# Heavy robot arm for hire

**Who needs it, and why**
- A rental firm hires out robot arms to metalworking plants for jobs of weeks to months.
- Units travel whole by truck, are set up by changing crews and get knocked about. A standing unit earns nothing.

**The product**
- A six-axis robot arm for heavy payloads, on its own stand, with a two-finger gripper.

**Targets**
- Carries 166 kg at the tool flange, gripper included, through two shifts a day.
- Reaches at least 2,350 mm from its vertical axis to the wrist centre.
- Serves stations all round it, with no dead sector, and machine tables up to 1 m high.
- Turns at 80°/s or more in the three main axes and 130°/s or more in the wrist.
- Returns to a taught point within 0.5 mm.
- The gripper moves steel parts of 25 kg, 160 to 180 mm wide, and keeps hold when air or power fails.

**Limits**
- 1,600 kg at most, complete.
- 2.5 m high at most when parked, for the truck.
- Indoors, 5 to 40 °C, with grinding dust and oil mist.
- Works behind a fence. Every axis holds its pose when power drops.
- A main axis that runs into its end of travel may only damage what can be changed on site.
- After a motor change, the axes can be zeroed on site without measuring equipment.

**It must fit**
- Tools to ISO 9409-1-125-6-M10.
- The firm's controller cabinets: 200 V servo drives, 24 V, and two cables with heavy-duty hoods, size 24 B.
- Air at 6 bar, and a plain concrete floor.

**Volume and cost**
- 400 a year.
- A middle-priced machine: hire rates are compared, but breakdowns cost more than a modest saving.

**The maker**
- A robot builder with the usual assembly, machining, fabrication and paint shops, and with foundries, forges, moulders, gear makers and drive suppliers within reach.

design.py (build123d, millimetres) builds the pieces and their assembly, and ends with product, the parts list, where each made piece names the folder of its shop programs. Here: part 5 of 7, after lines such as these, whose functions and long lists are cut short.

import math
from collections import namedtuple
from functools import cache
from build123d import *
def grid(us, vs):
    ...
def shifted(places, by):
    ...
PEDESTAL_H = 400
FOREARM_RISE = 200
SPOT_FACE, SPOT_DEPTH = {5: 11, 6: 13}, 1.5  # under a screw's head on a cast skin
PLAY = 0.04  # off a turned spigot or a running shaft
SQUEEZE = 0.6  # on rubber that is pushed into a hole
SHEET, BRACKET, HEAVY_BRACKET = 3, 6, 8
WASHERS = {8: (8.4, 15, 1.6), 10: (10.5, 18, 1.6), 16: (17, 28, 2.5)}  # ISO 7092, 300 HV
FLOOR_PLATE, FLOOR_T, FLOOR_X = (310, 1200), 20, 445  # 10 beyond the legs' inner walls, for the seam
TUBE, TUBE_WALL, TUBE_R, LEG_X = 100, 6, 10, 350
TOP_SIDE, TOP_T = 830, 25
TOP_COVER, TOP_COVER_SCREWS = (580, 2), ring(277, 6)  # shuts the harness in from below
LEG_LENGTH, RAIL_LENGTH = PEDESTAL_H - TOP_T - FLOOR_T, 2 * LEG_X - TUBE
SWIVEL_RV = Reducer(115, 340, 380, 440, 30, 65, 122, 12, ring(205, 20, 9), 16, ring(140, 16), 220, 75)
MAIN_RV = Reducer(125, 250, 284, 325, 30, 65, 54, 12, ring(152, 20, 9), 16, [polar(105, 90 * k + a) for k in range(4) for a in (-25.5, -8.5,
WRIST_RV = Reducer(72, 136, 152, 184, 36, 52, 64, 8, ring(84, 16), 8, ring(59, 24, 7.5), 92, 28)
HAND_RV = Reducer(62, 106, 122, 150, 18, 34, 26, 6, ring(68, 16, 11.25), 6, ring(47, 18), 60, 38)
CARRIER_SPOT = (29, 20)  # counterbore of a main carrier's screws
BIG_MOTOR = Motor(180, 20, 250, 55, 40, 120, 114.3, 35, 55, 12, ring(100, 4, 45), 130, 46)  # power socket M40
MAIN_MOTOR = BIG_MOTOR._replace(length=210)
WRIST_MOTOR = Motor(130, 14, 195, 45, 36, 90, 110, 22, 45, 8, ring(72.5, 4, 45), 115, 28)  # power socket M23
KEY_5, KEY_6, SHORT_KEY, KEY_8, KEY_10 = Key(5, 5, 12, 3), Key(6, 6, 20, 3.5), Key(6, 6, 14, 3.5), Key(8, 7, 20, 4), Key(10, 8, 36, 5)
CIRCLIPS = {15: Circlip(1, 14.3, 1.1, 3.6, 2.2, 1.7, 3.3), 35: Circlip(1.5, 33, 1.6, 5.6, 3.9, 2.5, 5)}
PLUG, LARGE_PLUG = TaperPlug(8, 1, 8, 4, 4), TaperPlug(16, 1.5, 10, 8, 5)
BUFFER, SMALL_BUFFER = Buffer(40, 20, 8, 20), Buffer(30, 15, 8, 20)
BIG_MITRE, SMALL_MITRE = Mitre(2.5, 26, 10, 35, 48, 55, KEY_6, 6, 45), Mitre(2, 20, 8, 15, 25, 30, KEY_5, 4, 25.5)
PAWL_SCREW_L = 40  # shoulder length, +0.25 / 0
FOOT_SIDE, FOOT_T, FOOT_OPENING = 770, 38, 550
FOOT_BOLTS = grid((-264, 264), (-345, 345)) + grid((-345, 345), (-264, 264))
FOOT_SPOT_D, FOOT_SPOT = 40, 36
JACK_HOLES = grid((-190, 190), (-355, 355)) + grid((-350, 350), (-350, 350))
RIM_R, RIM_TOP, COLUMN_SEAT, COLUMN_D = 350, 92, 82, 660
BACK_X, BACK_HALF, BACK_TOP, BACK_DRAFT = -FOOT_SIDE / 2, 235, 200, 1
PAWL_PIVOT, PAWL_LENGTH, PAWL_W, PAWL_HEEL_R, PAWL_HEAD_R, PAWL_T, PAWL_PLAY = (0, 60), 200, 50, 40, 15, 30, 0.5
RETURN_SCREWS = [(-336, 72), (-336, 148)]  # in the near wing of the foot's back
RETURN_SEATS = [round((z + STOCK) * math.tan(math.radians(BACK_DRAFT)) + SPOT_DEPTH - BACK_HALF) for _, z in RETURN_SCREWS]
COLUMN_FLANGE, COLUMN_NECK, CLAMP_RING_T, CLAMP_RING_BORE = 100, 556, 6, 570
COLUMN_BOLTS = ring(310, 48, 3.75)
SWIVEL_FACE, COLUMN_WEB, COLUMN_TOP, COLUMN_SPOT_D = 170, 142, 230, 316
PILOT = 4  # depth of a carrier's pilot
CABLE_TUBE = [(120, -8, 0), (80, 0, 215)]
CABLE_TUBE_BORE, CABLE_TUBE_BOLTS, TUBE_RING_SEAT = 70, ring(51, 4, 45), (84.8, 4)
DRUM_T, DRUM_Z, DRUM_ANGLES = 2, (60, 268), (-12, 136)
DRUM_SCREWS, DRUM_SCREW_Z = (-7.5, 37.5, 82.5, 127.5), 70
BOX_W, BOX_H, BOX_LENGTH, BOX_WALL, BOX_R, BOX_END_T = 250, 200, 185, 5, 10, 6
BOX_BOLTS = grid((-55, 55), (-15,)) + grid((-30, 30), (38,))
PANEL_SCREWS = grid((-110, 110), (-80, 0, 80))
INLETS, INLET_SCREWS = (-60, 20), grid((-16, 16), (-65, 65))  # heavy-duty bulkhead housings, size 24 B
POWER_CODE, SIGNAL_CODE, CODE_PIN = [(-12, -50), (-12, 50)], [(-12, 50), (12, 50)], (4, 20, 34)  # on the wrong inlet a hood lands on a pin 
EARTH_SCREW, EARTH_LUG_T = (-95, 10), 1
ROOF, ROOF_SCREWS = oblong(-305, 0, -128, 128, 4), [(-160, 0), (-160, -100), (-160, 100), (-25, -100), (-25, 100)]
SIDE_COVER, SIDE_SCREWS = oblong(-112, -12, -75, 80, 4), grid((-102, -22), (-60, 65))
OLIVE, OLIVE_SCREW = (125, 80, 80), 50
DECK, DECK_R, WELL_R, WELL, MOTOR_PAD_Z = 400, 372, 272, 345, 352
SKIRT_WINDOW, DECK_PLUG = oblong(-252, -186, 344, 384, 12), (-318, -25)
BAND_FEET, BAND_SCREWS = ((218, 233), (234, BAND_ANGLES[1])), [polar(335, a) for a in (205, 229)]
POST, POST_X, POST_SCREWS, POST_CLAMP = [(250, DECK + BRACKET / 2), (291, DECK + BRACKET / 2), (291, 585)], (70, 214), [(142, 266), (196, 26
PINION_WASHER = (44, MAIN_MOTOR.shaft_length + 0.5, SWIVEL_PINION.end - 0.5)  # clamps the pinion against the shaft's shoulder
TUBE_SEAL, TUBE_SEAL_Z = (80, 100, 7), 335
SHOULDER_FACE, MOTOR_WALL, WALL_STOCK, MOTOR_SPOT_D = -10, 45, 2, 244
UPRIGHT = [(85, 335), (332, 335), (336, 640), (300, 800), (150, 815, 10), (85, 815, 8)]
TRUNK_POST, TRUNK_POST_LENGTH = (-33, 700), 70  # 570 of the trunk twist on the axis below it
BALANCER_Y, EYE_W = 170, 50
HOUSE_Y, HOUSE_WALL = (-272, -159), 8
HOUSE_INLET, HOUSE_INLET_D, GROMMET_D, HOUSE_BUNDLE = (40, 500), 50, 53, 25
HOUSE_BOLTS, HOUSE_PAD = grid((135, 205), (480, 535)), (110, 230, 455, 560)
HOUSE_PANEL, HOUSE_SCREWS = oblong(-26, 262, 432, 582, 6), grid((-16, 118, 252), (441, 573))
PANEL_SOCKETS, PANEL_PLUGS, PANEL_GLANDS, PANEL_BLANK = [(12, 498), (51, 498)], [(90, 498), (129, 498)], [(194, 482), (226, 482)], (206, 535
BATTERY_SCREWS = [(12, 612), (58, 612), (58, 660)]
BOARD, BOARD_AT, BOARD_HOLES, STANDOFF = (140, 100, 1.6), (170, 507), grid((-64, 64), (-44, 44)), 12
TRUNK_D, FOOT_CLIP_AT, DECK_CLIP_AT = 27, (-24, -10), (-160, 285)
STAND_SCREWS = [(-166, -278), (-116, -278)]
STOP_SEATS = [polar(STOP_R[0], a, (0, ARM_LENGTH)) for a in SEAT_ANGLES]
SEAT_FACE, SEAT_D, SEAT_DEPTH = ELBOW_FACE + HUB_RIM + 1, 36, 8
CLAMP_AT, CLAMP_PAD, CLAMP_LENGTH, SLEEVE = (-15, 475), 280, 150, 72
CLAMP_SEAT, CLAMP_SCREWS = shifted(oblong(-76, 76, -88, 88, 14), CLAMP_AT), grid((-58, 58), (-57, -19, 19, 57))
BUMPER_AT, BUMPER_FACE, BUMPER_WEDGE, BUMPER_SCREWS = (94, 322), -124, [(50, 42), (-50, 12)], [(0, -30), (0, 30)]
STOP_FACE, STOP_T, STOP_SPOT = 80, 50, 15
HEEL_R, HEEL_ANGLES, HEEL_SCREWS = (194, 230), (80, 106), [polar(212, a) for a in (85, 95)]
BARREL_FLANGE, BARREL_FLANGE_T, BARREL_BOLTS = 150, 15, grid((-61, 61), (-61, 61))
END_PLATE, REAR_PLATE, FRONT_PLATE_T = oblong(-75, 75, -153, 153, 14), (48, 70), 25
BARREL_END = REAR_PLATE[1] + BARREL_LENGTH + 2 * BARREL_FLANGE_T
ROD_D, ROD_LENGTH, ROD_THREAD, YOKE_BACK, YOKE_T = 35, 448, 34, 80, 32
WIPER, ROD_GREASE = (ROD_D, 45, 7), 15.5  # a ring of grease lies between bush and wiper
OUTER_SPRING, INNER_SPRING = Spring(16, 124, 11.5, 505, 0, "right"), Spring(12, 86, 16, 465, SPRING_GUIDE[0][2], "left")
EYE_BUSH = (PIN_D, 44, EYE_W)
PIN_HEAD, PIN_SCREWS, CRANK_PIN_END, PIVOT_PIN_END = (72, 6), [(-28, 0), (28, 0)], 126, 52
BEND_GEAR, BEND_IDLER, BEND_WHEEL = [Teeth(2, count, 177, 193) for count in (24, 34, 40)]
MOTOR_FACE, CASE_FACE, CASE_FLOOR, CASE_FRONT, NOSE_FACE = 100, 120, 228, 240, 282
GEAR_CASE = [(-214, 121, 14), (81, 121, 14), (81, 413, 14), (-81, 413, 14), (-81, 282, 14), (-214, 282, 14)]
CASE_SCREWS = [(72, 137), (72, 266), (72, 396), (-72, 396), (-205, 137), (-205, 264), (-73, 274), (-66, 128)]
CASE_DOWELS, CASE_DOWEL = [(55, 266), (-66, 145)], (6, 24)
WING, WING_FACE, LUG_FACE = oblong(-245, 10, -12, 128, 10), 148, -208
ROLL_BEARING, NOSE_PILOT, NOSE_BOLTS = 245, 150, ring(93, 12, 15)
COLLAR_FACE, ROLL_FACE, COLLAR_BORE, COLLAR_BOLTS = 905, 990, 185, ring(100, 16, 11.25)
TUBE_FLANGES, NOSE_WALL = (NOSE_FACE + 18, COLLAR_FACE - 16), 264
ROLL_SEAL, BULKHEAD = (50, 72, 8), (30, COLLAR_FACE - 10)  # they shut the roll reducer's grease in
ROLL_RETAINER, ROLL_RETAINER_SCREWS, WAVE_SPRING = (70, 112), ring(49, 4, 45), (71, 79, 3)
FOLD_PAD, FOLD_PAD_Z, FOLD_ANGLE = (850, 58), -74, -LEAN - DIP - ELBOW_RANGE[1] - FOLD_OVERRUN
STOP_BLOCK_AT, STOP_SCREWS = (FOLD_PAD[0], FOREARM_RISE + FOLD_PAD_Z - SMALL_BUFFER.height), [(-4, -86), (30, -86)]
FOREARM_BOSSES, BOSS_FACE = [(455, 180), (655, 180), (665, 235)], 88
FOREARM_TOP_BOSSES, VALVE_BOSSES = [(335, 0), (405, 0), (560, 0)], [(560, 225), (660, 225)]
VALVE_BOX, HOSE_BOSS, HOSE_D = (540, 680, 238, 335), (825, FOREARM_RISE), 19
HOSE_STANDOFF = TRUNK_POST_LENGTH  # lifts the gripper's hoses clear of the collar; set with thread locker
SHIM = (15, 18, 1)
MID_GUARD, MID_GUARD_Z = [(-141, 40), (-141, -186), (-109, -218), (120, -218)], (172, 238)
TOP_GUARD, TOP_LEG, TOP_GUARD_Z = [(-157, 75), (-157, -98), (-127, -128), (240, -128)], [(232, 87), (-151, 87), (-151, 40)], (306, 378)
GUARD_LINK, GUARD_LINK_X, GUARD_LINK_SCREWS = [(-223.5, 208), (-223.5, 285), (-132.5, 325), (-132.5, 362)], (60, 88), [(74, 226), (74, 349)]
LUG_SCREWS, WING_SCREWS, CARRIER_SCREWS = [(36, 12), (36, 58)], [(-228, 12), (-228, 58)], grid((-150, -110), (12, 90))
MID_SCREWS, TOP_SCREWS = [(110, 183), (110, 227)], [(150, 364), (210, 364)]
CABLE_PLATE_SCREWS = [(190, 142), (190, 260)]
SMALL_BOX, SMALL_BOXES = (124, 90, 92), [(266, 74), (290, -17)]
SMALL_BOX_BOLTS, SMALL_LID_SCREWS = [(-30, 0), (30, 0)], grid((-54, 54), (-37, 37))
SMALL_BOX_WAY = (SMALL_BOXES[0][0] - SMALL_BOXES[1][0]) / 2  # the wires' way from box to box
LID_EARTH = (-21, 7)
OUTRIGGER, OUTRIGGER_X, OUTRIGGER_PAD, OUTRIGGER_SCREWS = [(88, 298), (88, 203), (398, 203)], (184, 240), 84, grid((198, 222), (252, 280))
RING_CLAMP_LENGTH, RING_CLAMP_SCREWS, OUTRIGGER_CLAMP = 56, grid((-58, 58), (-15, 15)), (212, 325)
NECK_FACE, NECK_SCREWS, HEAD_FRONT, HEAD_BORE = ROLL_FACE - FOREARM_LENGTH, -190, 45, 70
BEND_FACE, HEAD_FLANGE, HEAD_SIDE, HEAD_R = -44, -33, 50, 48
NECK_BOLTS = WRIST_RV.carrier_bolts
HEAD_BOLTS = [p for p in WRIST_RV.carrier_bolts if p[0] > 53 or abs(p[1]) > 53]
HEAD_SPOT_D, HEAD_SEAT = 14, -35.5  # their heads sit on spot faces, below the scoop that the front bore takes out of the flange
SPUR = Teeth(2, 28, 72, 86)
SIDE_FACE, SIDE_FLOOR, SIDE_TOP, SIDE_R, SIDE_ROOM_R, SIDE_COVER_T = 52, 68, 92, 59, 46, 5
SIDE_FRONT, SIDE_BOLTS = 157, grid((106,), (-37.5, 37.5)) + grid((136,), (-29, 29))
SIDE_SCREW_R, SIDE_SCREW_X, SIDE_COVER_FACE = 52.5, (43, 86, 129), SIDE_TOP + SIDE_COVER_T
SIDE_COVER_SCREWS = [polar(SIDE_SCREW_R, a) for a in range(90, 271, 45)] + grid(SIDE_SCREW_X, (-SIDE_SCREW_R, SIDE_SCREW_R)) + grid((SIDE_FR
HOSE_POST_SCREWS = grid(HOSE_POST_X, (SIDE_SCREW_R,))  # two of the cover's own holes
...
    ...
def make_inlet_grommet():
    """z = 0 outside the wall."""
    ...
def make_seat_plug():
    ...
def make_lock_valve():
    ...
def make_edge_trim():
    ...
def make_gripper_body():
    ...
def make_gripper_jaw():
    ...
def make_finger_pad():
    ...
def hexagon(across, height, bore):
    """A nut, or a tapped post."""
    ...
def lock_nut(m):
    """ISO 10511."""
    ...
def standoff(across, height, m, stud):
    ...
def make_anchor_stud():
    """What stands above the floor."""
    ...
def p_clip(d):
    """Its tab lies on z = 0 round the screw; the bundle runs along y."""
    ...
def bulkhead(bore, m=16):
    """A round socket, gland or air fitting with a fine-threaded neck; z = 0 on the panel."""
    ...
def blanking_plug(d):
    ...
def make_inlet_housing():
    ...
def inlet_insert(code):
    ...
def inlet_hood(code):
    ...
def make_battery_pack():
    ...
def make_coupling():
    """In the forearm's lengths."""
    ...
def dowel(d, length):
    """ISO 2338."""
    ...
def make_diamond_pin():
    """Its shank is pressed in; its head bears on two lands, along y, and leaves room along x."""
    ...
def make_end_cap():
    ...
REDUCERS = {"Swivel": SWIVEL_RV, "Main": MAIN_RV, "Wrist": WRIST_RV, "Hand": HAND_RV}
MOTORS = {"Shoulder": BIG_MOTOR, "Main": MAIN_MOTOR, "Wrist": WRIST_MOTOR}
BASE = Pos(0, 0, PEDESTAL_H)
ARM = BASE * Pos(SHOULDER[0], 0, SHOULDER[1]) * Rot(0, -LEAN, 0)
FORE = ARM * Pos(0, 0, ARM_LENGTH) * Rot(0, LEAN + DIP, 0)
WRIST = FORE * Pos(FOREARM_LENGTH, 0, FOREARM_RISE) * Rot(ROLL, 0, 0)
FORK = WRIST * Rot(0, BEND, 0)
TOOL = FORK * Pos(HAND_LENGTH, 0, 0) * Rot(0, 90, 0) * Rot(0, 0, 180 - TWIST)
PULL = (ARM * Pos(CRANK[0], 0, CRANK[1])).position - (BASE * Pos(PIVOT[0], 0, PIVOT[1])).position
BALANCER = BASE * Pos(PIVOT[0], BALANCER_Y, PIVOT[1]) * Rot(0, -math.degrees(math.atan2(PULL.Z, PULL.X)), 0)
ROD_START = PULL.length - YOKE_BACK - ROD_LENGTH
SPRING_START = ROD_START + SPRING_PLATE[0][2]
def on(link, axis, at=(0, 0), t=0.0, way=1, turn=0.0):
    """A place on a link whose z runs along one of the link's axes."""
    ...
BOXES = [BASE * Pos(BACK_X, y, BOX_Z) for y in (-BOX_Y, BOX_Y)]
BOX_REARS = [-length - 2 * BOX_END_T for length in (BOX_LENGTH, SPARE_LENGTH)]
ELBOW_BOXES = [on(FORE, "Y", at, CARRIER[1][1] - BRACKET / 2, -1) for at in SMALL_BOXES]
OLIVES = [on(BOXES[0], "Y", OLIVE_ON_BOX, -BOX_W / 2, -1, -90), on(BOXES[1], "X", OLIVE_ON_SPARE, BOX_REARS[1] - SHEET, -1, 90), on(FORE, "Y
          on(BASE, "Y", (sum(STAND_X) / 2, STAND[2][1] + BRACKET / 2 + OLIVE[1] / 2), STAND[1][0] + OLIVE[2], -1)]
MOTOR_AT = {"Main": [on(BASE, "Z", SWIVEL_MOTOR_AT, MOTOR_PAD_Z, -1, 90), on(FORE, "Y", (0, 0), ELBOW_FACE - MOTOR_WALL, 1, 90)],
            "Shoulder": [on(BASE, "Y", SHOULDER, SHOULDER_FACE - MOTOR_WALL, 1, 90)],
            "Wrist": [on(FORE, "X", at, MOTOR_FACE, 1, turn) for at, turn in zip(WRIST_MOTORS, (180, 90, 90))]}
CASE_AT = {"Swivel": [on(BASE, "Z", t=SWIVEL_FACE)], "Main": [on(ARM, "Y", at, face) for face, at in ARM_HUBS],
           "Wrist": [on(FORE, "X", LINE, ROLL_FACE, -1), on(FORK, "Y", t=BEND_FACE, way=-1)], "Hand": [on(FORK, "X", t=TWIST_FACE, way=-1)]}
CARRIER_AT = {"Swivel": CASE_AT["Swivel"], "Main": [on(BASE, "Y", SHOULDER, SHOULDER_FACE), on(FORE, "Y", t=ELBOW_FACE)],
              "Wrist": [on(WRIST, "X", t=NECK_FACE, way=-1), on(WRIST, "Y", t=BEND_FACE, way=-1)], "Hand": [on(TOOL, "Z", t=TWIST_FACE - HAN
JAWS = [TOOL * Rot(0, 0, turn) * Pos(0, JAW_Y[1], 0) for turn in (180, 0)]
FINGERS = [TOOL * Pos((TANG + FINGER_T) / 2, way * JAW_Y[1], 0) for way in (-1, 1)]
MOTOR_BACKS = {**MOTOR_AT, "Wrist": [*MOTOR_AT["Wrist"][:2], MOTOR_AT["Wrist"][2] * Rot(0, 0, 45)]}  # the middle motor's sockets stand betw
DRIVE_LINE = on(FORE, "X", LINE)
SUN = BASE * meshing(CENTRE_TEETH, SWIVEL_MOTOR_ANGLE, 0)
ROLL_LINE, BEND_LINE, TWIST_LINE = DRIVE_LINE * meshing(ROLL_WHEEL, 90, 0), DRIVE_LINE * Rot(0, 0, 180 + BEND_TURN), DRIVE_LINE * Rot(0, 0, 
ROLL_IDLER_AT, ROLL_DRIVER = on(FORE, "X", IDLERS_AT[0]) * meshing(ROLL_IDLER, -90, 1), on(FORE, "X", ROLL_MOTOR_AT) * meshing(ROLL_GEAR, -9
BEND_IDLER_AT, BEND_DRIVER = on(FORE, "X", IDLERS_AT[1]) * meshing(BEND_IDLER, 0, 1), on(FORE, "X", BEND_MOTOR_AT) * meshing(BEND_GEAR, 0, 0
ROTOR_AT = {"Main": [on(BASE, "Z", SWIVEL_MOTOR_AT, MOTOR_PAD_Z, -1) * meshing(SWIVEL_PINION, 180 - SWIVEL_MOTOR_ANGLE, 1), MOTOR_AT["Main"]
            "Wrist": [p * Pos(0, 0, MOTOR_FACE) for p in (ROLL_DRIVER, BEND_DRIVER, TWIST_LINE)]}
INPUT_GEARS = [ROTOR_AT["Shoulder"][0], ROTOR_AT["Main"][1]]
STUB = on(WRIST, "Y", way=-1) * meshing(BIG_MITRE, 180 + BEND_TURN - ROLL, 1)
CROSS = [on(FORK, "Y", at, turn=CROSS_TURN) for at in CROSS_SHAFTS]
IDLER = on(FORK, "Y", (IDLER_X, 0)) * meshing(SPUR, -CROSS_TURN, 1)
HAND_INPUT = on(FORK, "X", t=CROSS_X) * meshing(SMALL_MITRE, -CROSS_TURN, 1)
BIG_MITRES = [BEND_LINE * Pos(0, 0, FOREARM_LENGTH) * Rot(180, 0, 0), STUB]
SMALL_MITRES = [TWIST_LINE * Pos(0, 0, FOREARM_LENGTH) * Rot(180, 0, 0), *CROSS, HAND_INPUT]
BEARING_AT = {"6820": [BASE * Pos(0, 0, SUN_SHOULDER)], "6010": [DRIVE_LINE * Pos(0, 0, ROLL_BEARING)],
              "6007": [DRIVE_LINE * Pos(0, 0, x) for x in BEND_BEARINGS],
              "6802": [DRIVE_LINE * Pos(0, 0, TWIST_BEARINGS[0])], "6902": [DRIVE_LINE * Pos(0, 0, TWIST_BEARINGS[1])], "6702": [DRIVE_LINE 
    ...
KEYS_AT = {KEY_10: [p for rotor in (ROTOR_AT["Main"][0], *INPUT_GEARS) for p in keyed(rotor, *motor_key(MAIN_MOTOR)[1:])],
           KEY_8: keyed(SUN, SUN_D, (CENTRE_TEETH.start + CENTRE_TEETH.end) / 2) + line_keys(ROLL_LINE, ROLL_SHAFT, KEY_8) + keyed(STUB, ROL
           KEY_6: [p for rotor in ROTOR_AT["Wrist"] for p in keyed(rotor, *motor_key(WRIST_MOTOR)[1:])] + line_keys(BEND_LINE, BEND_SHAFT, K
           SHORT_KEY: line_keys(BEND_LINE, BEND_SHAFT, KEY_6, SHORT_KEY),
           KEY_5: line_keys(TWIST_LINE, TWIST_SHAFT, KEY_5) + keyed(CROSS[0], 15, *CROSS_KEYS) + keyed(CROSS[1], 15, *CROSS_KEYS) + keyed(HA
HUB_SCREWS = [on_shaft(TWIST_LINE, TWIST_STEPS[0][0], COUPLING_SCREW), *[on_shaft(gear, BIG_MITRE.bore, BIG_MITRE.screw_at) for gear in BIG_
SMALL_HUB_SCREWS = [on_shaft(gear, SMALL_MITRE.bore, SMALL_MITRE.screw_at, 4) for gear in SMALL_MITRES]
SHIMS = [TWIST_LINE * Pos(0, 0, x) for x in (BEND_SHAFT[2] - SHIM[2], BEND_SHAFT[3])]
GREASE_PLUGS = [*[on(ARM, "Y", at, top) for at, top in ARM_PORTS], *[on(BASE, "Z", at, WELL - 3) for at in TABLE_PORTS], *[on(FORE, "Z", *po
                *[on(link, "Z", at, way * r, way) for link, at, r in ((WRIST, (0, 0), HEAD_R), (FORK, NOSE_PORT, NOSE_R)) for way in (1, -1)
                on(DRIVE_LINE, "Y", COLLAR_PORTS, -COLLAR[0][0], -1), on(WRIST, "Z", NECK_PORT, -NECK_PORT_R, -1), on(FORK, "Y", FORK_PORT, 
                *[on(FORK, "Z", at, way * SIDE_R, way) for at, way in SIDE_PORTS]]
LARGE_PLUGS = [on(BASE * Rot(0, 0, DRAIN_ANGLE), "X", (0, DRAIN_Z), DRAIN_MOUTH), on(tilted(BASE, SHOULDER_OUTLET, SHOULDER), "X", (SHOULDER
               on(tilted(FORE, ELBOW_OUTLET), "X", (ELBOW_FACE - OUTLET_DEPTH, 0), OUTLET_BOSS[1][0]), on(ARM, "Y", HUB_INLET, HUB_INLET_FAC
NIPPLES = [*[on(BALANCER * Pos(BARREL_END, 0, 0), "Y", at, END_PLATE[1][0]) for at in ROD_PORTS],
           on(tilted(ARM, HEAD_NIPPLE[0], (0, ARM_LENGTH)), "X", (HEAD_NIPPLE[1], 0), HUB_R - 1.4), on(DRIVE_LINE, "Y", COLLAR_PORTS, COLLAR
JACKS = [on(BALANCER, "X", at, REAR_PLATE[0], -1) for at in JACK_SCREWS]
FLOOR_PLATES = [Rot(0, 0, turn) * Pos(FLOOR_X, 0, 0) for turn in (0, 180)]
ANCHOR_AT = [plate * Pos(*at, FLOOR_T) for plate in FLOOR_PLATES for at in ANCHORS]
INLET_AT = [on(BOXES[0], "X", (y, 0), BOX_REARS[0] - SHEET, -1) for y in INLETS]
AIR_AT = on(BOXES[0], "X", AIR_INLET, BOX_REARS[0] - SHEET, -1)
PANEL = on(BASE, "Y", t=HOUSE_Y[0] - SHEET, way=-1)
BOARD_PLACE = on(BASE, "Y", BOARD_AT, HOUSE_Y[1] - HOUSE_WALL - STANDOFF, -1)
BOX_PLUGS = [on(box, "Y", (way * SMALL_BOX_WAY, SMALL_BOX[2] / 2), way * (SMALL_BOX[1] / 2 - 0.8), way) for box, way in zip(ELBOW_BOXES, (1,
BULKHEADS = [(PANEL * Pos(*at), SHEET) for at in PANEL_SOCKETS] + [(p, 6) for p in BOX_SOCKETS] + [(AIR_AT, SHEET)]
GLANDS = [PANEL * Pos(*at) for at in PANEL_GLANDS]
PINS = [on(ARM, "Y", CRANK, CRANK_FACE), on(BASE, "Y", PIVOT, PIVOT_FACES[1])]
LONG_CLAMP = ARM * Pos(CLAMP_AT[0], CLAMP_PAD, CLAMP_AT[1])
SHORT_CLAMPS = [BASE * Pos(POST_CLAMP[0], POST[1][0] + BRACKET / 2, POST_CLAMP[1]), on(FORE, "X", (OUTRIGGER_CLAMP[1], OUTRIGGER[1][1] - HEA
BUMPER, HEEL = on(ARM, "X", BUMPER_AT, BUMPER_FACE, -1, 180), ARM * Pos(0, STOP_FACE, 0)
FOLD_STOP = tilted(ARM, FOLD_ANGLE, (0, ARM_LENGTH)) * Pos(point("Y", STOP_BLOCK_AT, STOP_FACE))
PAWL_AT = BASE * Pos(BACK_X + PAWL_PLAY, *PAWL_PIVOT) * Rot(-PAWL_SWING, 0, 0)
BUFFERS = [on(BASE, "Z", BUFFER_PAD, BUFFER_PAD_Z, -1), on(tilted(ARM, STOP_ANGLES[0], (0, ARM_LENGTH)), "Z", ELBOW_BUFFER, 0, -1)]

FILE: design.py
SMALL_BUFFERS = [*[BASE * face for face in DOG_FACES], FOLD_STOP * Pos(0, FOLD_PAD[1] - STOP_FACE, 0)]
CABLE_BUSHES = [on(BASE, "Z", t=COLUMN_WEB + CABLE_TUBE[0][1], way=-1), on(BASE, "Z", t=COLUMN_WEB + CABLE_TUBE[1][2])]
GROMMET = on(BASE, "Y", HOUSE_INLET, HOUSE_Y[1])
TRUNK = on(BASE, "X", TRUNK_POST, UPRIGHT[0][0], -1)
SLEEVE_CLIPS = [on(FORE, "Z", FOREARM_TOP_BOSSES[1], FOREARM_RISE + BOSS_FACE, 1, 180), on(BASE, "Z", DECK_CLIP_AT, DECK, 1, 90)]
HOSE_BOSS_AT = on(FORE, "Y", HOSE_BOSS, BOSS_FACE, 1, -90)
# Each hose clip points along the axis that winds its loop, so that neither way of turning doubles the hoses back
HOSE_CLIPS = [HOSE_BOSS_AT * Pos(0, 0, HOSE_STANDOFF), on(TOOL, "X", GRIPPER_CLIP, GRIPPER[0] / 2, 1, 180), on(FORK, "Z", HOSE_POST_CLIP, HOSE_POST_FACE, -1, -90)]
FOOT_CLIP = on(BOXES[0], "Z", FOOT_CLIP_AT, BOX_WALL - BOX_H / 2, 1, 90)
ROUND_COVER_AT = CASE_AT["Wrist"][1] * Pos(0, 0, WRIST_RV.flange_to)
UNDER_TOP = Pos(0, 0, PEDESTAL_H - TOP_T)
GRIPPER_PINS = [on(TOOL, "Z", at, ADAPTER_T - GRIPPER_DOWEL_SUNK, turn=GRIPPER_DOWEL_ANGLE) for at in GRIPPER_DOWELS]
PADS = [on(FINGERS[0], "Y", (0, PAD_Z), FINGER_T / 2), on(FINGERS[1], "Y", (0, PAD_Z), FINGER_CRANK - TOE_T, -1)]
FINGER_LIPS = [on(FINGERS[0], "Y", (0, FINGER_LIP_Z), FINGER_T / 2), on(FINGERS[1], "Y", (0, FINGER_LIP_Z), FINGER_CRANK - TOE_T, -1)]


def heads(link, axis, places, t, way=1):
    """Screw heads that bear at t and look the given way."""
    return [on(link, axis, at, t, way) for at in places]


def motor_heads(name, which):
    return [p for k in which for p in heads(MOTOR_AT[name][k], "Z", MOTORS[name].bolts, -MOTORS[name].flange_t, -1)]


OLIVE_HOLES = [(-OLIVE_SCREW, 0), (OLIVE_SCREW, 0)]
# Elbow housing and forearm are A356 in temper T6. On them the screws are drawn to 70 (M16), 30 (M10) and 20 kN (M8), which is under 190 MPa beneath these washers
WASHER_AT = {16: heads(CARRIER_AT["Main"][1], "Z", MAIN_RV.carrier_bolts, CARRIER_SPOT[1] - MOTOR_WALL, -1), 10: heads(DRIVE_LINE, "Z", NOSE_BOLTS, TUBE_FLANGES[0]),
             8: heads(DRIVE_LINE, "Z", COLLAR_BOLTS, TUBE_FLANGES[1], -1)}
ON_WASHERS = {m: [place * Pos(0, 0, WASHERS[m][2]) for place in places] for m, places in WASHER_AT.items()}
SCREWS = {  # ISO 4762, class 12.9: thread, length, places
    "Foot screw": (20, 60, heads(BASE, "Z", FOOT_BOLTS, FOOT_SPOT)),
    "Levelling screw": (12, 30, heads(BASE, "Z", JACK_HOLES[:1], FOOT_T)),
    "Pedestal cover screw": (6, 12, heads(UNDER_TOP, "Z", TOP_COVER_SCREWS, -TOP_COVER[1], -1)),
    "Foot wing screw": (6, 8, [on(BASE, "Y", at, floor, -1) for at, floor in zip(RETURN_SCREWS, RETURN_SEATS)]),
    "Column screw": (10, 40, heads(BASE, "Z", COLUMN_BOLTS, COLUMN_FLANGE + CLAMP_RING_T)),
    "Cable tube screw": (6, 20, heads(BASE, "Z", CABLE_TUBE_BOLTS, COLUMN_WEB + CABLE_TUBE[0][1], -1)),
    "Drum cover screw": (6, 12, [on(BASE * Rot(0, 0, a), "X", (0, DRUM_SCREW_Z), RIM_R + DRUM_T) for a in DRUM_SCREWS]),
    "Box screw": (8, 16, [p for box in BOXES for p in heads(box, "X", BOX_BOLTS, -BOX_END_T, -1)]),
    "Box panel screw": (5, 10, [p for box, rear in zip(BOXES, BOX_REARS) for p in heads(box, "X", PANEL_SCREWS, rear - SHEET, -1)]),
    "Box cover screw": (5, 8, heads(BOXES[0], "Z", ROOF_SCREWS, BOX_H / 2 + SHEET) + heads(BOXES[0], "Y", SIDE_SCREWS, -BOX_W / 2 - SHEET, -1)),
    "Earth screw": (5, 6, heads(BOXES[0], "X", [EARTH_SCREW], -BOX_END_T - EARTH_LUG_T, -1)),
    "Inlet screw": (4, 14, [p for inlet in INLET_AT for p in heads(inlet, "Z", INLET_SCREWS, 5)]),
    "Base terminal box screw": (5, 16, heads(OLIVES[0], "Z", OLIVE_HOLES, 10)),
    "Spare terminal box screw": (5, 20, heads(OLIVES[1], "Z", OLIVE_HOLES, 10)),
    "Elbow terminal box screw": (5, 16, heads(OLIVES[2], "Z", OLIVE_HOLES, 10)),
    "Deck terminal box screw": (5, 16, heads(OLIVES[3], "Y", shifted(OLIVE_HOLES, (0, 25)), 10 - OLIVE[1] / 2)),
    "Swivel carrier screw": (16, 55, heads(BASE, "Z", SWIVEL_RV.carrier_bolts, COLUMN_WEB, -1)),
    "Swivel case screw": (12, 55, heads(CASE_AT["Swivel"][0], "Z", SWIVEL_RV.case_bolts, SWIVEL_RV.flange_from, -1)),
    "Swivel motor screw": (12, 35, motor_heads("Main", [0])),
    "Shoulder carrier screw": (16, 55, heads(CARRIER_AT["Main"][0], "Z", MAIN_RV.carrier_bolts, CARRIER_SPOT[1] - MOTOR_WALL, -1)),
    "Shoulder case screw": (12, 55, heads(CASE_AT["Main"][0], "Z", MAIN_RV.case_bolts, MAIN_RV.flange_from, -1)),
    "Shoulder motor screw": (12, 40, motor_heads("Shoulder", [0])),
    "Elbow carrier screw": (16, 55, ON_WASHERS[16]),
    "Elbow case screw": (12, 55, heads(CASE_AT["Main"][1], "Z", MAIN_RV.case_bolts, MAIN_RV.flange_from, -1)),
    "Elbow motor screw": (12, 40, motor_heads("Main", [1])),
    "Input gear screw": (10, 40, [p * Pos(0, 0, 75) for p in INPUT_GEARS]),
    "Junction box screw": (6, 16, heads(BASE, "Y", HOUSE_BOLTS, HOUSE_Y[1] - HOUSE_WALL + SPOT_DEPTH, -1)),
    "Junction panel screw": (5, 12, heads(PANEL, "Z", HOUSE_SCREWS, 0)),
    "Battery screw": (5, 16, heads(BASE, "Y", BATTERY_SCREWS, HOUSE_Y[0] + SPOT_DEPTH, -1)),
    "Board screw": (3, 6, heads(BOARD_PLACE, "Z", BOARD_HOLES, BOARD[2])),
    "Deck screw": (6, 16, heads(BASE, "Z", STAND_SCREWS + POST_SCREWS, DECK + BRACKET)),
    "Band screw": (8, 12, heads(BASE, "Z", BAND_SCREWS, DECK)),
    "Trunk clip screw": (6, 12, [TRUNK * Pos(0, 0, TRUNK_POST_LENGTH + SHEET)]),
    "Post clamp screw": (6, 10, heads(SHORT_CLAMPS[0], "Y", RING_CLAMP_SCREWS, SHEET)),
    "Arm clamp screw": (6, 12, heads(LONG_CLAMP, "Y", CLAMP_SCREWS, SHEET)),
    "Outrigger clamp screw": (6, 10, heads(SHORT_CLAMPS[1], "Y", RING_CLAMP_SCREWS, SHEET)),
    "Outrigger screw": (6, 20, heads(FORE, "Y", OUTRIGGER_SCREWS, OUTRIGGER_PAD + HEAVY_BRACKET)),
    "Bumper screw": (8, 16, heads(BUMPER, "Z", BUMPER_SCREWS, 7)),
    "Stop block screw": (12, 50, heads(FOLD_STOP, "Y", STOP_SCREWS, STOP_SPOT - STOP_T, -1) + heads(HEEL, "Y", HEEL_SCREWS, STOP_SPOT - STOP_T, -1)),
    "Balancer head screw": (12, 25, heads(BALANCER, "X", END_BOLTS, REAR_PLATE[0] + 12, -1)),
    "Balancer front screw": (12, 40, heads(BALANCER, "X", END_BOLTS, BARREL_END + FRONT_PLATE_T)),
    "Spring plate screw": (16, 40, heads(BALANCER, "X", BARRELS, ROD_START - 11, -1)),
    "Yoke screw": (16, 60, heads(BALANCER, "X", BARRELS, PULL.length + YOKE_T - YOKE_BACK)),
    "Crank pin screw": (6, 16, heads(PINS[0], "Z", PIN_SCREWS, PIN_HEAD[1])),
    "Pivot pin screw": (6, 16, heads(PINS[1], "Z", PIN_SCREWS, PIN_HEAD[1])),
    "Motor plate screw": (6, 35, heads(FORE, "X", CASE_SCREWS, MOTOR_FACE, -1)),
    "Roll bearing screw": (5, 12, heads(DRIVE_LINE, "Z", ROLL_RETAINER_SCREWS, NOSE_WALL + SHEET)),
    "Wrist motor screw": (8, 25, motor_heads("Wrist", range(3))),
    "Forearm screw": (10, 45, ON_WASHERS[10]),
    "Collar screw": (8, 35, ON_WASHERS[8]),
    "Roll case screw": (8, 30, heads(CASE_AT["Wrist"][0], "Z", WRIST_RV.case_bolts, WRIST_RV.flange_to)),
    "Roll carrier screw": (8, 55, heads(WRIST, "X", NECK_BOLTS, NECK_SCREWS)),
    "Bend carrier screw": (8, 20, heads(WRIST, "Y", HEAD_BOLTS, HEAD_SEAT)),
    "Round cover screw": (8, 45, heads(ROUND_COVER_AT, "Z", WRIST_RV.case_bolts, ROUND_COVER[3][1])),
    "Hand case screw": (6, 30, heads(CASE_AT["Hand"][0], "Z", HAND_RV.case_bolts, HAND_RV.flange_from, -1)),
    "Wrist bearing screw": (5, 10, heads(FORK, "Y", SIDE_RETAINER_SCREWS, SIDE_FLOOR + SHEET)),
    "Gear case screw": (8, 30, heads(FORK, "Y", SIDE_BOLTS, SIDE_FLOOR)),
    "Gear cover screw": (5, 16, heads(FORK, "Y", [at for at in SIDE_COVER_SCREWS if at not in HOSE_POST_SCREWS], SIDE_COVER_FACE)),
    "Hose post screw": (5, 20, heads(FORK, "Y", HOSE_POST_SCREWS, SIDE_COVER_FACE + BRACKET)),
    "Elbow guard screw": (6, 16, heads(FORE, "X", LUG_SCREWS, LUG_FACE - BRACKET, -1) + heads(FORE, "X", WING_SCREWS, WING_FACE + BRACKET)),
    "Middle guard screw": (6, 20, heads(FORE, "Y", MID_SCREWS, MID_GUARD[-1][1] - HEAVY_BRACKET / 2, -1)),
    "Top guard screw": (6, 16, heads(FORE, "Y", TOP_SCREWS, TOP_GUARD[-1][1] - BRACKET / 2, -1) + heads(FORE, "Y", TOP_SCREWS, TOP_LEG[0][1] + BRACKET / 2)),
    "Guard link screw": (6, 10, [on(FORE, "Y", at, GUARD_LINK[k][0] - SHEET / 2, -1) for at, k in zip(GUARD_LINK_SCREWS, (0, -1))]),
    "Cable plate screw": (6, 14, heads(FORE, "Y", CABLE_PLATE_SCREWS, GEAR_CASE[0][0] - SHEET, -1)),
    "Box carrier screw": (6, 16, heads(FORE, "X", CARRIER_SCREWS, WING_FACE + BRACKET)),
    "Elbow box screw": (5, 12, [p for box in ELBOW_BOXES for p in heads(box, "Z", SMALL_BOX_BOLTS, 6)]),
    "Elbow lid screw": (5, 10, [p for box in ELBOW_BOXES for p in heads(box, "Z", [*SMALL_LID_SCREWS, LID_EARTH], SMALL_BOX[2] + SHEET)]),
    "Valve box screw": (6, 16, heads(FORE, "Y", VALVE_BOSSES, BOSS_FACE + 6)),
    "Sleeve clip screw": (6, 10, [place * Pos(0, 0, SHEET) for place in SLEEVE_CLIPS]),
    "Hose clip screw": (6, 12, [place * Pos(0, 0, SHEET) for place in HOSE_CLIPS[:2]]),
    "Post clip screw, thread lock": (6, 10, [HOSE_CLIPS[2] * Pos(0, 0, SHEET)]),
    "Foot clip screw": (5, 8, [FOOT_CLIP * Pos(0, 0, SHEET)]),
    "Tool flange screw": (6, 20, heads(TOOL, "Z", HAND_RV.carrier_bolts, -TOOL_SPOT[1])),
    "Adapter screw": (10, 30, heads(TOOL, "Z", TOOL_BOLTS, ADAPTER_T - 11)),
    "Gripper screw": (10, 80, heads(TOOL, "Z", GRIPPER_BOLTS, ADAPTER_T + 62)),
    "Lock valve screw": (4, 30, heads(TOOL, "X", LOCK_VALVE_SCREWS, GRIPPER[0] / 2 + LOCK_VALVE_T)),
    "Finger screw": (12, 60, [p for finger in FINGERS for p in heads(finger, "X", FINGER_BOLTS, FINGER_T / 2)]),
    "Toe screw": (8, 45, heads(FINGERS[1], "Y", TOE_SCREWS, FINGER_BACK)),
    "Finger lip screw": (6, 16, [p for lip in FINGER_LIPS for p in heads(lip, "Z", FINGER_LIP_SCREWS, FINGER_LIP_SEAT)]),
}


def screws(name):
    m, length, places = SCREWS[name]
    return [place * cap_screw(m, length) for place in places]


def main_bearings(name):
    first, second, _ = reducer_races(REDUCERS[name])
    return [case * Pos(0, 0, z) for case in CASE_AT[name] for z in (0, second[0][1] - first[0][1])]


def case_rings(name):
    rv = REDUCERS[name]
    return [case * Pos(0, 0, rv.case_ring) * o_ring(rv.body - 5) for case in CASE_AT[name]]


def copies(piece, places):
    return [place * piece for place in places]


if __name__ == "__main__":
    assembly = Compound(children=[
        *copies(make_floor_plate(), FLOOR_PLATES),  # Floor plate
        *copies(make_anchor_stud(), [p * Pos(0, 0, 70 - FLOOR_T) for p in ANCHOR_AT]),  # Anchor stud
        *copies(sleeve(22, 60, 4), ANCHOR_AT),  # Anchor washer
        *copies(hexagon(30, 18, 20), [p * Pos(0, 0, 4) for p in ANCHOR_AT]),  # Anchor nut
        *copies(make_pedestal_leg(), [Pos(x, y, FLOOR_T) for x, y in grid((LEG_X, -LEG_X), (LEG_X, -LEG_X))]),  # Pedestal leg
        *copies(make_pedestal_rail(), [on(Rot(0, 0, a), "X", (LEG_X, z), -RAIL_LENGTH / 2) for z in (FLOOR_T + TUBE / 2, PEDESTAL_H - TOP_T - TUBE / 2) for a in range(0, 360, 90)]),  # Pedestal rail
        UNDER_TOP * make_pedestal_top(),  # Pedestal top-1
        UNDER_TOP * make_pedestal_cover(),  # Pedestal cover-1
        BASE * make_foot(),  # Foot-1
        PAWL_AT * make_swivel_pawl(),  # Swivel pawl-1
        on(BASE, "X", PAWL_PIVOT, BACK_X + PAWL_SCREW_L, -1) * make_pawl_screw(),  # Pawl screw-1
        BASE * make_column(),  # Column-1
        *copies(make_bolt_ring(), [on(BASE, "Z", t=COLUMN_FLANGE, turn=a) for a in range(0, 360, 90)]),  # Bolt ring
        BASE * Pos(0, 0, COLUMN_WEB) * make_cable_tube(),  # Cable tube-1
        BASE * Pos(0, 0, COLUMN_WEB + TUBE_RING_SEAT[1] / 2) * o_ring(CABLE_TUBE[1][0]),  # Cable tube O-ring-1
        *copies(make_cable_bush(), CABLE_BUSHES),  # Cable bush
        BASE * make_drum_cover(),  # Drum cover-1
        BOXES[0] * make_connector_box(),  # Connector box-1
        BOXES[1] * make_spare_box(),  # Spare box-1
        *copies(make_box_back(), BOXES),  # Box back
        *copies(make_box_frame(), [box * Pos(rear + BOX_END_T, 0, 0) for box, rear in zip(BOXES, BOX_REARS)]),  # Box frame
        BOXES[0] * Pos(BOX_REARS[0], 0, 0) * make_connector_panel(),  # Connector panel-1
        BOXES[1] * Pos(BOX_REARS[1], 0, 0) * make_spare_panel(),  # Spare panel-1
        BOXES[0] * Pos(0, 0, BOX_H / 2) * make_box_roof(),  # Box roof-1
        BOXES[0] * Pos(0, -BOX_W / 2 - SHEET, 0) * make_box_side_cover(),  # Box side cover-1
        INLET_AT[0] * make_inlet_housing(),  # Inlet housing-1
        INLET_AT[0] * inlet_insert(POWER_CODE),  # Inlet insert-1
        INLET_AT[0] * inlet_hood(POWER_CODE),  # Supply plug-1
        INLET_AT[1] * make_inlet_housing(),  # Signal inlet housing-1
        INLET_AT[1] * inlet_insert(SIGNAL_CODE),  # Signal inlet insert-1
        INLET_AT[1] * inlet_hood(SIGNAL_CODE),  # Signal plug-1
        *copies(lock_nut(4), [p for inlet in INLET_AT for p in heads(inlet, "Z", INLET_SCREWS, -SHEET, -1)]),  # Inlet nut
        *copies(make_olive_box(), OLIVES),  # Terminal box
        *copies(lock_nut(5), heads(OLIVES[1], "Z", OLIVE_HOLES, -SHEET, -1)),  # Terminal box nut
        *copies(bulkhead(0), [p for p, _ in BULKHEADS[:6]]),  # Round socket
        *copies(bulkhead(14, 20), GLANDS),  # Cable gland
        AIR_AT * bulkhead(8),  # Air fitting-1
        *copies(hexagon(20, 4, 16), [p * Pos(0, 0, -wall - 4) for p, wall in BULKHEADS]),  # Panel nut
        *copies(hexagon(24, 4, 20), [p * Pos(0, 0, -SHEET - 4) for p in GLANDS]),  # Gland nut

        BASE * make_turntable(),  # Turntable-1
        BASE * make_edge_trim(),  # Edge trim-1
        *copies(blanking_plug(40), [BASE * Pos(*DECK_PLUG, DECK), PANEL * Pos(*PANEL_BLANK)]),  # Large blanking plug
        *copies(blanking_plug(20), [PANEL * Pos(*at) for at in PANEL_PLUGS] + BOX_PLUGS),  # Small blanking plug
        BASE * Pos(0, 0, TUBE_SEAL_Z) * lip_seal(*TUBE_SEAL),  # Cable tube seal-1
        SUN * make_swivel_sun(),  # Swivel reducer input-1
        SUN * make_centre_gear(),  # Centre gear-1
        ROTOR_AT["Main"][0] * make_swivel_pinion(),  # Swivel pinion-1
        ROTOR_AT["Main"][0] * make_pinion_washer(),  # Pinion washer-1
        ROTOR_AT["Main"][0] * Pos(0, 0, PINION_WASHER[2]) * make_pinion_screw(),  # Pinion screw-1
        BASE * make_junction_box(),  # Junction box-1
        GROMMET * make_inlet_grommet(),  # Inlet grommet-1
        BASE * Pos(0, HOUSE_Y[0], 0) * make_junction_panel(),  # Junction panel-1
        BOARD_PLACE * make_encoder_board(),  # Encoder board-1
        *copies(standoff(5.5, STANDOFF, 3, 6), heads(BOARD_PLACE, "Z", BOARD_HOLES, -STANDOFF)),  # Board standoff
        BASE * make_battery_pack(),  # Encoder battery-1
        BASE * make_box_stand(),  # Box stand-1
        BASE * make_sleeve_post(),  # Sleeve post-1
        TRUNK * standoff(13, TRUNK_POST_LENGTH, 6, 12),  # Trunk standoff-1
        *copies(p_clip(TRUNK_D), [TRUNK * Pos(0, 0, TRUNK_POST_LENGTH), FOOT_CLIP]),  # Trunk clip
        *copies(reducer_case("Swivel"), CASE_AT["Swivel"]),  # Swivel reducer case
        *copies(reducer_carrier("Swivel"), CARRIER_AT["Swivel"]),  # Swivel reducer carrier
        *copies(reducer_ring("Swivel", 0), main_bearings("Swivel")),  # Swivel reducer bearing
        *copies(reducer_ring("Swivel", 2), CASE_AT["Swivel"]),  # Swivel reducer seal
        *case_rings("Swivel"),  # Swivel reducer case O-ring
        *copies(o_ring(SWIVEL_RV.o_ring), [p * Pos(0, 0, 1.2) for p in CARRIER_AT["Swivel"]]),  # Swivel reducer O-ring
        *copies(reducer_case("Main"), CASE_AT["Main"]),  # Main reducer case
        *copies(reducer_carrier("Main"), CARRIER_AT["Main"]),  # Main reducer carrier
        *copies(reducer_ring("Main", 0), main_bearings("Main")),  # Main reducer bearing
        *copies(reducer_ring("Main", 2), CASE_AT["Main"]),  # Main reducer seal
        *case_rings("Main"),  # Main reducer case O-ring
        *copies(o_ring(MAIN_RV.o_ring), [p * Pos(0, 0, 1.2) for p in CARRIER_AT["Main"]]),  # Main reducer O-ring
        *copies(reducer_case("Wrist"), CASE_AT["Wrist"]),  # Wrist reducer case
        *copies(reducer_carrier("Wrist"), CARRIER_AT["Wrist"]),  # Wrist reducer carrier
        *copies(reducer_ring("Wrist", 0), main_bearings("Wrist")),  # Wrist reducer bearing
        *copies(reducer_ring("Wrist", 2), CASE_AT["Wrist"]),  # Wrist reducer seal
        *case_rings("Wrist"),  # Wrist reducer case O-ring
        *copies(o_ring(WRIST_RV.o_ring), [p * Pos(0, 0, 1.2) for p in CARRIER_AT["Wrist"]]),  # Wrist reducer O-ring
        *copies(reducer_case("Hand"), CASE_AT["Hand"]),  # Hand reducer case
        *copies(reducer_carrier("Hand"), CARRIER_AT["Hand"]),  # Hand reducer carrier
        *copies(reducer_ring("Hand", 0), main_bearings("Hand")),  # Hand reducer bearing
        *copies(reducer_ring("Hand", 2), CASE_AT["Hand"]),  # Hand reducer seal
        *case_rings("Hand"),  # Hand reducer case O-ring
        *copies(o_ring(HAND_RV.o_ring), [p * Pos(0, 0, 1.2) for p in CARRIER_AT["Hand"]]),  # Hand reducer O-ring
        *copies(motor_stator("Shoulder"), MOTOR_AT["Shoulder"]),  # Shoulder motor stator
        *copies(motor_rotor("Shoulder"), ROTOR_AT["Shoulder"]),  # Shoulder motor rotor
        *copies(motor_brake("Shoulder"), MOTOR_BACKS["Shoulder"]),  # Shoulder motor brake
        *copies(motor_encoder("Shoulder"), MOTOR_BACKS["Shoulder"]),  # Shoulder motor encoder
        *copies(o_ring(BIG_MOTOR.o_ring), [p * Pos(0, 0, -1.2) for p in MOTOR_AT["Shoulder"]]),  # Shoulder motor O-ring
        *copies(motor_stator("Main"), MOTOR_AT["Main"]),  # Main motor stator
        *copies(motor_rotor("Main"), ROTOR_AT["Main"]),  # Main motor rotor
        *copies(motor_brake("Main"), MOTOR_BACKS["Main"]),  # Main motor brake
        *copies(motor_encoder("Main"), MOTOR_BACKS["Main"]),  # Main motor encoder
        *copies(o_ring(MAIN_MOTOR.o_ring), [p * Pos(0, 0, -1.2) for p in MOTOR_AT["Main"]]),  # Main motor O-ring
        *copies(motor_stator("Wrist"), MOTOR_AT["Wrist"]),  # Wrist motor stator
        *copies(motor_rotor("Wrist"), ROTOR_AT["Wrist"]),  # Wrist motor rotor
        *copies(motor_brake("Wrist"), MOTOR_BACKS["Wrist"]),  # Wrist motor brake
        *copies(motor_encoder("Wrist"), MOTOR_BACKS["Wrist"]),  # Wrist motor encoder
        *copies(o_ring(WRIST_MOTOR.o_ring), [p * Pos(0, 0, -1.2) for p in MOTOR_AT["Wrist"]]),  # Wrist motor O-ring
        *copies(make_main_input_gear(), INPUT_GEARS),  # Main reducer input
        *copies(make_wrist_input(), [ROLL_LINE * Pos(0, 0, ROLL_FACE) * Rot(180, 0, 0), STUB * Pos(0, 0, -BEND_FACE)]),  # Wrist reducer input
        HAND_INPUT * make_hand_input(),  # Hand reducer input-1
        ARM * make_lower_arm(),  # Lower arm-1
        LONG_CLAMP * make_long_sleeve_clamp(),  # Long sleeve clamp-1
        *copies(make_short_sleeve_clamp(), SHORT_CLAMPS),  # Short sleeve clamp
        BUMPER * make_bumper(),  # Bumper-1
        FOLD_STOP * make_stop_block(),  # Stop block-1
        HEEL * make_heel_block(),  # Heel block-1
        *copies(stop_buffer(BUFFER), BUFFERS),  # Stop buffer
        *copies(stop_buffer(SMALL_BUFFER), SMALL_BUFFERS),  # Small stop buffer
        *copies(make_seat_plug(), heads(ARM, "Y", STOP_SEATS, SEAT_FACE + 1)),  # Stop seat plug
        BALANCER * make_balancer_head(),  # Balancer head-1
        *copies(set_screw(12), JACKS),  # Jack screw
        *copies(make_barrel(), heads(BALANCER, "X", BARRELS, REAR_PLATE[1] + BARREL_FLANGE_T)),  # Barrel
        *copies(make_barrel_flange(), heads(BALANCER, "X", BARRELS, REAR_PLATE[1]) + heads(BALANCER, "X", BARRELS, BARREL_END - BARREL_FLANGE_T)),  # Barrel flange
        BALANCER * Pos(BARREL_END, 0, 0) * make_balancer_front_plate(),  # Balancer front plate-1
        *copies(make_guide_bush(), heads(BALANCER, "X", BARRELS, BARREL_END)),  # Guide bush
        *copies(lip_seal(*WIPER), heads(BALANCER, "X", BARRELS, BARREL_END + FRONT_PLATE_T, -1)),  # Rod wiper
        *copies(make_balancer_rod(), heads(BALANCER, "X", BARRELS, ROD_START)),  # Balancer rod
        *copies(make_spring_plate(), heads(BALANCER, "X", BARRELS, ROD_START)),  # Spring plate
        *copies(make_spring_guide(), heads(BALANCER, "X", BARRELS, SPRING_START)),  # Spring guide
        *copies(make_outer_spring(), heads(BALANCER, "X", BARRELS, SPRING_START)),  # Outer spring
        *copies(make_inner_spring(), heads(BALANCER, "X", BARRELS, SPRING_START + INNER_SPRING.seat)),  # Inner spring
        BALANCER * Pos(PULL.length, 0, 0) * make_yoke(),  # Yoke-1
        *copies(sleeve(*EYE_BUSH), heads(BALANCER, "Y", [(0, 0), (PULL.length, 0)], -EYE_W / 2)),  # Eye bush
        PINS[0] * make_crank_pin(),  # Crank pin-1
        PINS[1] * make_pivot_pin(),  # Pivot pin-1
        FORE * make_elbow_housing(),  # Elbow housing-1
        FORE * make_motor_plate(),  # Motor plate-1
        *copies(dowel(*CASE_DOWEL), heads(FORE, "X", CASE_DOWELS, CASE_FACE - CASE_DOWEL[1] / 2)),  # Motor plate dowel
        DRIVE_LINE * Pos(0, 0, NOSE_WALL) * make_roll_bearing_plate(),  # Roll bearing plate-1
        DRIVE_LINE * Pos(0, 0, NOSE_WALL - WAVE_SPRING[2]) * sleeve(*WAVE_SPRING),  # Wave washer-1
        DRIVE_LINE * Pos(0, 0, COLLAR_FACE + PILOT) * Rot(180, 0, 0) * lip_seal(*ROLL_SEAL),  # Roll shaft seal-1
        *copies(sleeve(SHIM[0] + 0.1, *SHIM[1:]), SHIMS),  # Shim
        BEND_LINE * Pos(0, 0, BEND_WHEEL.start - CIRCLIPS[35].t) * circlip(35),  # Circlip 35-1
        *copies(circlip(15), [shaft * Pos(0, 0, SPUR.end) for shaft in CROSS] + [IDLER * Pos(0, 0, IDLER_CLIP)]),  # Circlip 15
        *copies(set_screw(6), HUB_SCREWS),  # Set screw
        *copies(set_screw(4), SMALL_HUB_SCREWS),  # Small set screw
        *copies(taper_plug(PLUG), [port * bound(PLUG) for port in GREASE_PLUGS]),  # Grease plug
        ROUND_COVER_AT * Pos(0, 0, ROUND_COVER[0][1]) * bound(PLUG) * taper_plug(PLUG),  # Cover grease plug-1
        *copies(taper_plug(LARGE_PLUG), [port * bound(LARGE_PLUG) for port in LARGE_PLUGS]),  # Large grease plug
        *copies(make_grease_nipple_nipple(), NIPPLES),  # Grease nipple
        ROLL_DRIVER * make_roll_motor_gear(),  # Roll motor gear-1
        BEND_DRIVER * make_bend_motor_gear(),  # Bend motor gear-1
        ROLL_IDLER_AT * make_roll_idler(),  # Roll idler-1
        BEND_IDLER_AT * make_bend_idler(),  # Bend idler-1
        TWIST_LINE * make_coupling(),  # Coupling-1
        ROLL_LINE * make_roll_wheel(),  # Roll wheel-1
        BEND_LINE * make_bend_wheel(),  # Bend wheel-1
        ROLL_LINE * make_roll_shaft(),  # Roll shaft-1
        BEND_LINE * make_bend_shaft(),  # Bend shaft-1
        TWIST_LINE * make_twist_shaft(),  # Twist shaft-1
        FORE * Pos(0, 0, FOREARM_RISE) * make_forearm_tube(),  # Forearm tube-1
        DRIVE_LINE * make_roll_collar(),  # Roll collar-1
        FORE * make_elbow_guard(),  # Elbow guard-1
        FORE * make_middle_guard(),  # Middle guard-1
        FORE * make_top_guard(),  # Top guard-1
        FORE * make_top_guard_leg(),  # Top guard leg-1
        FORE * make_guard_link(),  # Guard link-1
        FORE * make_cable_plate(),  # Cable plate-1
        FORE * make_box_carrier(),  # Box carrier-1
        FORE * make_sleeve_outrigger(),  # Sleeve outrigger-1
        *copies(make_elbow_box(), ELBOW_BOXES),  # Elbow box
        *copies(make_elbow_box_lid(), [box * Pos(0, 0, SMALL_BOX[2]) for box in ELBOW_BOXES]),  # Elbow box lid
        on(ELBOW_BOXES[0], "Y", (-SMALL_BOX_WAY, SMALL_BOX[2] / 2), 7.5 - SMALL_BOX[1] / 2, -1) * sleeve(14, 20 + SQUEEZE, 16),  # Box grommet-1
        FORE * make_valve_box(),  # Valve box-1
        *copies(p_clip(SLEEVE), SLEEVE_CLIPS),  # Sleeve clip
        HOSE_BOSS_AT * standoff(13, HOSE_STANDOFF, 6, 12),  # Hose standoff-1
        *copies(p_clip(HOSE_D), HOSE_CLIPS),  # Hose clip
        WRIST * make_wrist_body(),  # Wrist body-1
        on(WRIST, "X", t=HEAD_FRONT) * make_end_cap(),  # Wrist end cap-1
        FORK * make_wrist_fork(),  # Wrist fork-1
        FORK * make_wrist_gear_case(),  # Wrist gear case-1
        FORK * make_wrist_bearing_plate(),  # Wrist bearing plate-1
        FORK * make_wrist_gear_cover(),  # Wrist gear cover-1
        FORK * make_hose_post(),  # Hose post-1
        ROUND_COVER_AT * make_wrist_round_cover(),  # Wrist round cover-1
        STUB * make_bend_stub_shaft(),  # Bend stub shaft-1
        *copies(mitre_gear(BIG_MITRE), BIG_MITRES),  # Large bevel gear
        *copies(mitre_gear(SMALL_MITRE), SMALL_MITRES),  # Small bevel gear
        *copies(make_cross_shaft(), CROSS),  # Cross shaft
        *copies(make_bearing_spacer(), CROSS),  # Bearing spacer
        *copies(make_wrist_spur_gear(), CROSS),  # Wrist spur gear
        IDLER * make_idler_gear(),  # Idler gear-1
        IDLER * make_idler_pin(),  # Idler pin-1
        *copies(bearing_ring("6702", False), BEARING_AT["6702"]),  # Bearing 6702 inner
        *copies(bearing_ring("6702", True), BEARING_AT["6702"]),  # Bearing 6702 outer
        *copies(make_bearing_cup(), BEARING_AT["6702"]),  # Bearing cup
        *copies(bearing_ring("6808", False), BEARING_AT["6808"]),  # Bearing 6808 inner
        *copies(bearing_ring("6808", True), BEARING_AT["6808"]),  # Bearing 6808 outer
        *copies(bearing_ring("6802", False), BEARING_AT["6802"]),  # Bearing 6802 inner
        *copies(bearing_ring("6802", True), BEARING_AT["6802"]),  # Bearing 6802 outer
        *copies(bearing_ring("6902", False), BEARING_AT["6902"]),  # Bearing 6902 inner
        *copies(bearing_ring("6902", True), BEARING_AT["6902"]),  # Bearing 6902 outer
        *copies(bearing_ring("6002", False), BEARING_AT["6002"]),  # Bearing 6002 inner
        *copies(bearing_ring("6002", True), BEARING_AT["6002"]),  # Bearing 6002 outer
        *copies(bearing_ring("6007", False), BEARING_AT["6007"]),  # Bearing 6007 inner
        *copies(bearing_ring("6007", True), BEARING_AT["6007"]),  # Bearing 6007 outer
        *copies(bearing_ring("6910", False), BEARING_AT["6910"]),  # Bearing 6910 inner
        *copies(bearing_ring("6910", True), BEARING_AT["6910"]),  # Bearing 6910 outer
        *copies(bearing_ring("6010", False), BEARING_AT["6010"]),  # Bearing 6010 inner
        *copies(bearing_ring("6010", True), BEARING_AT["6010"]),  # Bearing 6010 outer
        *copies(bearing_ring("6820", False), BEARING_AT["6820"]),  # Bearing 6820 inner
        *copies(bearing_ring("6820", True), BEARING_AT["6820"]),  # Bearing 6820 outer
        *copies(parallel_key(KEY_5), KEYS_AT[KEY_5]),  # Key 5
        *copies(parallel_key(KEY_6), KEYS_AT[KEY_6]),  # Key 6
        *copies(parallel_key(SHORT_KEY), KEYS_AT[SHORT_KEY]),  # Short key
        *copies(parallel_key(KEY_8), KEYS_AT[KEY_8]),  # Key 8
        *copies(parallel_key(KEY_10), KEYS_AT[KEY_10]),  # Key 10
        TOOL * make_tool_flange(),  # Tool flange-1
        TOOL * Pos(*TOOL_DOWEL, -15) * dowel(10, 30),  # Tool dowel-1
        TOOL * make_gripper_adapter(),  # Gripper adapter-1
        GRIPPER_PINS[0] * dowel(*GRIPPER_DOWEL),  # Gripper dowel-1
        GRIPPER_PINS[1] * make_diamond_pin(),  # Gripper diamond pin-1
        TOOL * make_gripper_body(),  # Gripper body-1
        TOOL * make_lock_valve(),  # Lock valve-1
        *copies(make_gripper_jaw(), JAWS),  # Gripper jaw
        *copies(sleeve(13, CENTRING_D - PLAY, CENTRING_IN_JAW + CENTRING_IN_FINGER - 0.2), [p for finger in FINGERS for p in heads(finger, "X", FINGER_BOLTS, -FINGER_T / 2 - CENTRING_IN_JAW)]),  # Centring sleeve
        FINGERS[0] * make_straight_finger(),  # Straight finger-1
        FINGERS[1] * make_cranked_finger(),  # Cranked finger-1
        FINGERS[1] * make_finger_toe(),  # Finger toe-1
        *copies(make_finger_pad(), PADS),  # Finger pad
        *copies(make_finger_lip(), FINGER_LIPS),  # Finger lip

        *copies(sleeve(*WASHERS[8]), WASHER_AT[8]),  # Washer 8
        *copies(sleeve(*WASHERS[10]), WASHER_AT[10]),  # Washer 10
        *copies(sleeve(*WASHERS[16]), WASHER_AT[16]),  # Washer 16
        *screws("Foot screw"),  # Foot screw
        *screws("Levelling screw"),  # Levelling screw
        *screws("Pedestal cover screw"),  # Pedestal cover screw
        *screws("Foot wing screw"),  # Foot wing screw
        *screws("Column screw"),  # Column screw
        *screws("Cable tube screw"),  # Cable tube screw
        *screws("Drum cover screw"),  # Drum cover screw
        *screws("Box screw"),  # Box screw
        *screws("Box panel screw"),  # Box panel screw
        *screws("Box cover screw"),  # Box cover screw
        *screws("Earth screw"),  # Earth screw
        *screws("Inlet screw"),  # Inlet screw
        *screws("Base terminal box screw"),  # Base terminal box screw
        *screws("Spare terminal box screw"),  # Spare terminal box screw
        *screws("Elbow terminal box screw"),  # Elbow terminal box screw
        *screws("Deck terminal box screw"),  # Deck terminal box screw
        *screws("Swivel carrier screw"),  # Swivel carrier screw
        *screws("Swivel case screw"),  # Swivel case screw
        *screws("Swivel motor screw"),  # Swivel motor screw
        *screws("Shoulder carrier screw"),  # Shoulder carrier screw
        *screws("Shoulder case screw"),  # Shoulder case screw
        *screws("Shoulder motor screw"),  # Shoulder motor screw
        *screws("Elbow carrier screw"),  # Elbow carrier screw
        *screws("Elbow case screw"),  # Elbow case screw
        *screws("Elbow motor screw"),  # Elbow motor screw
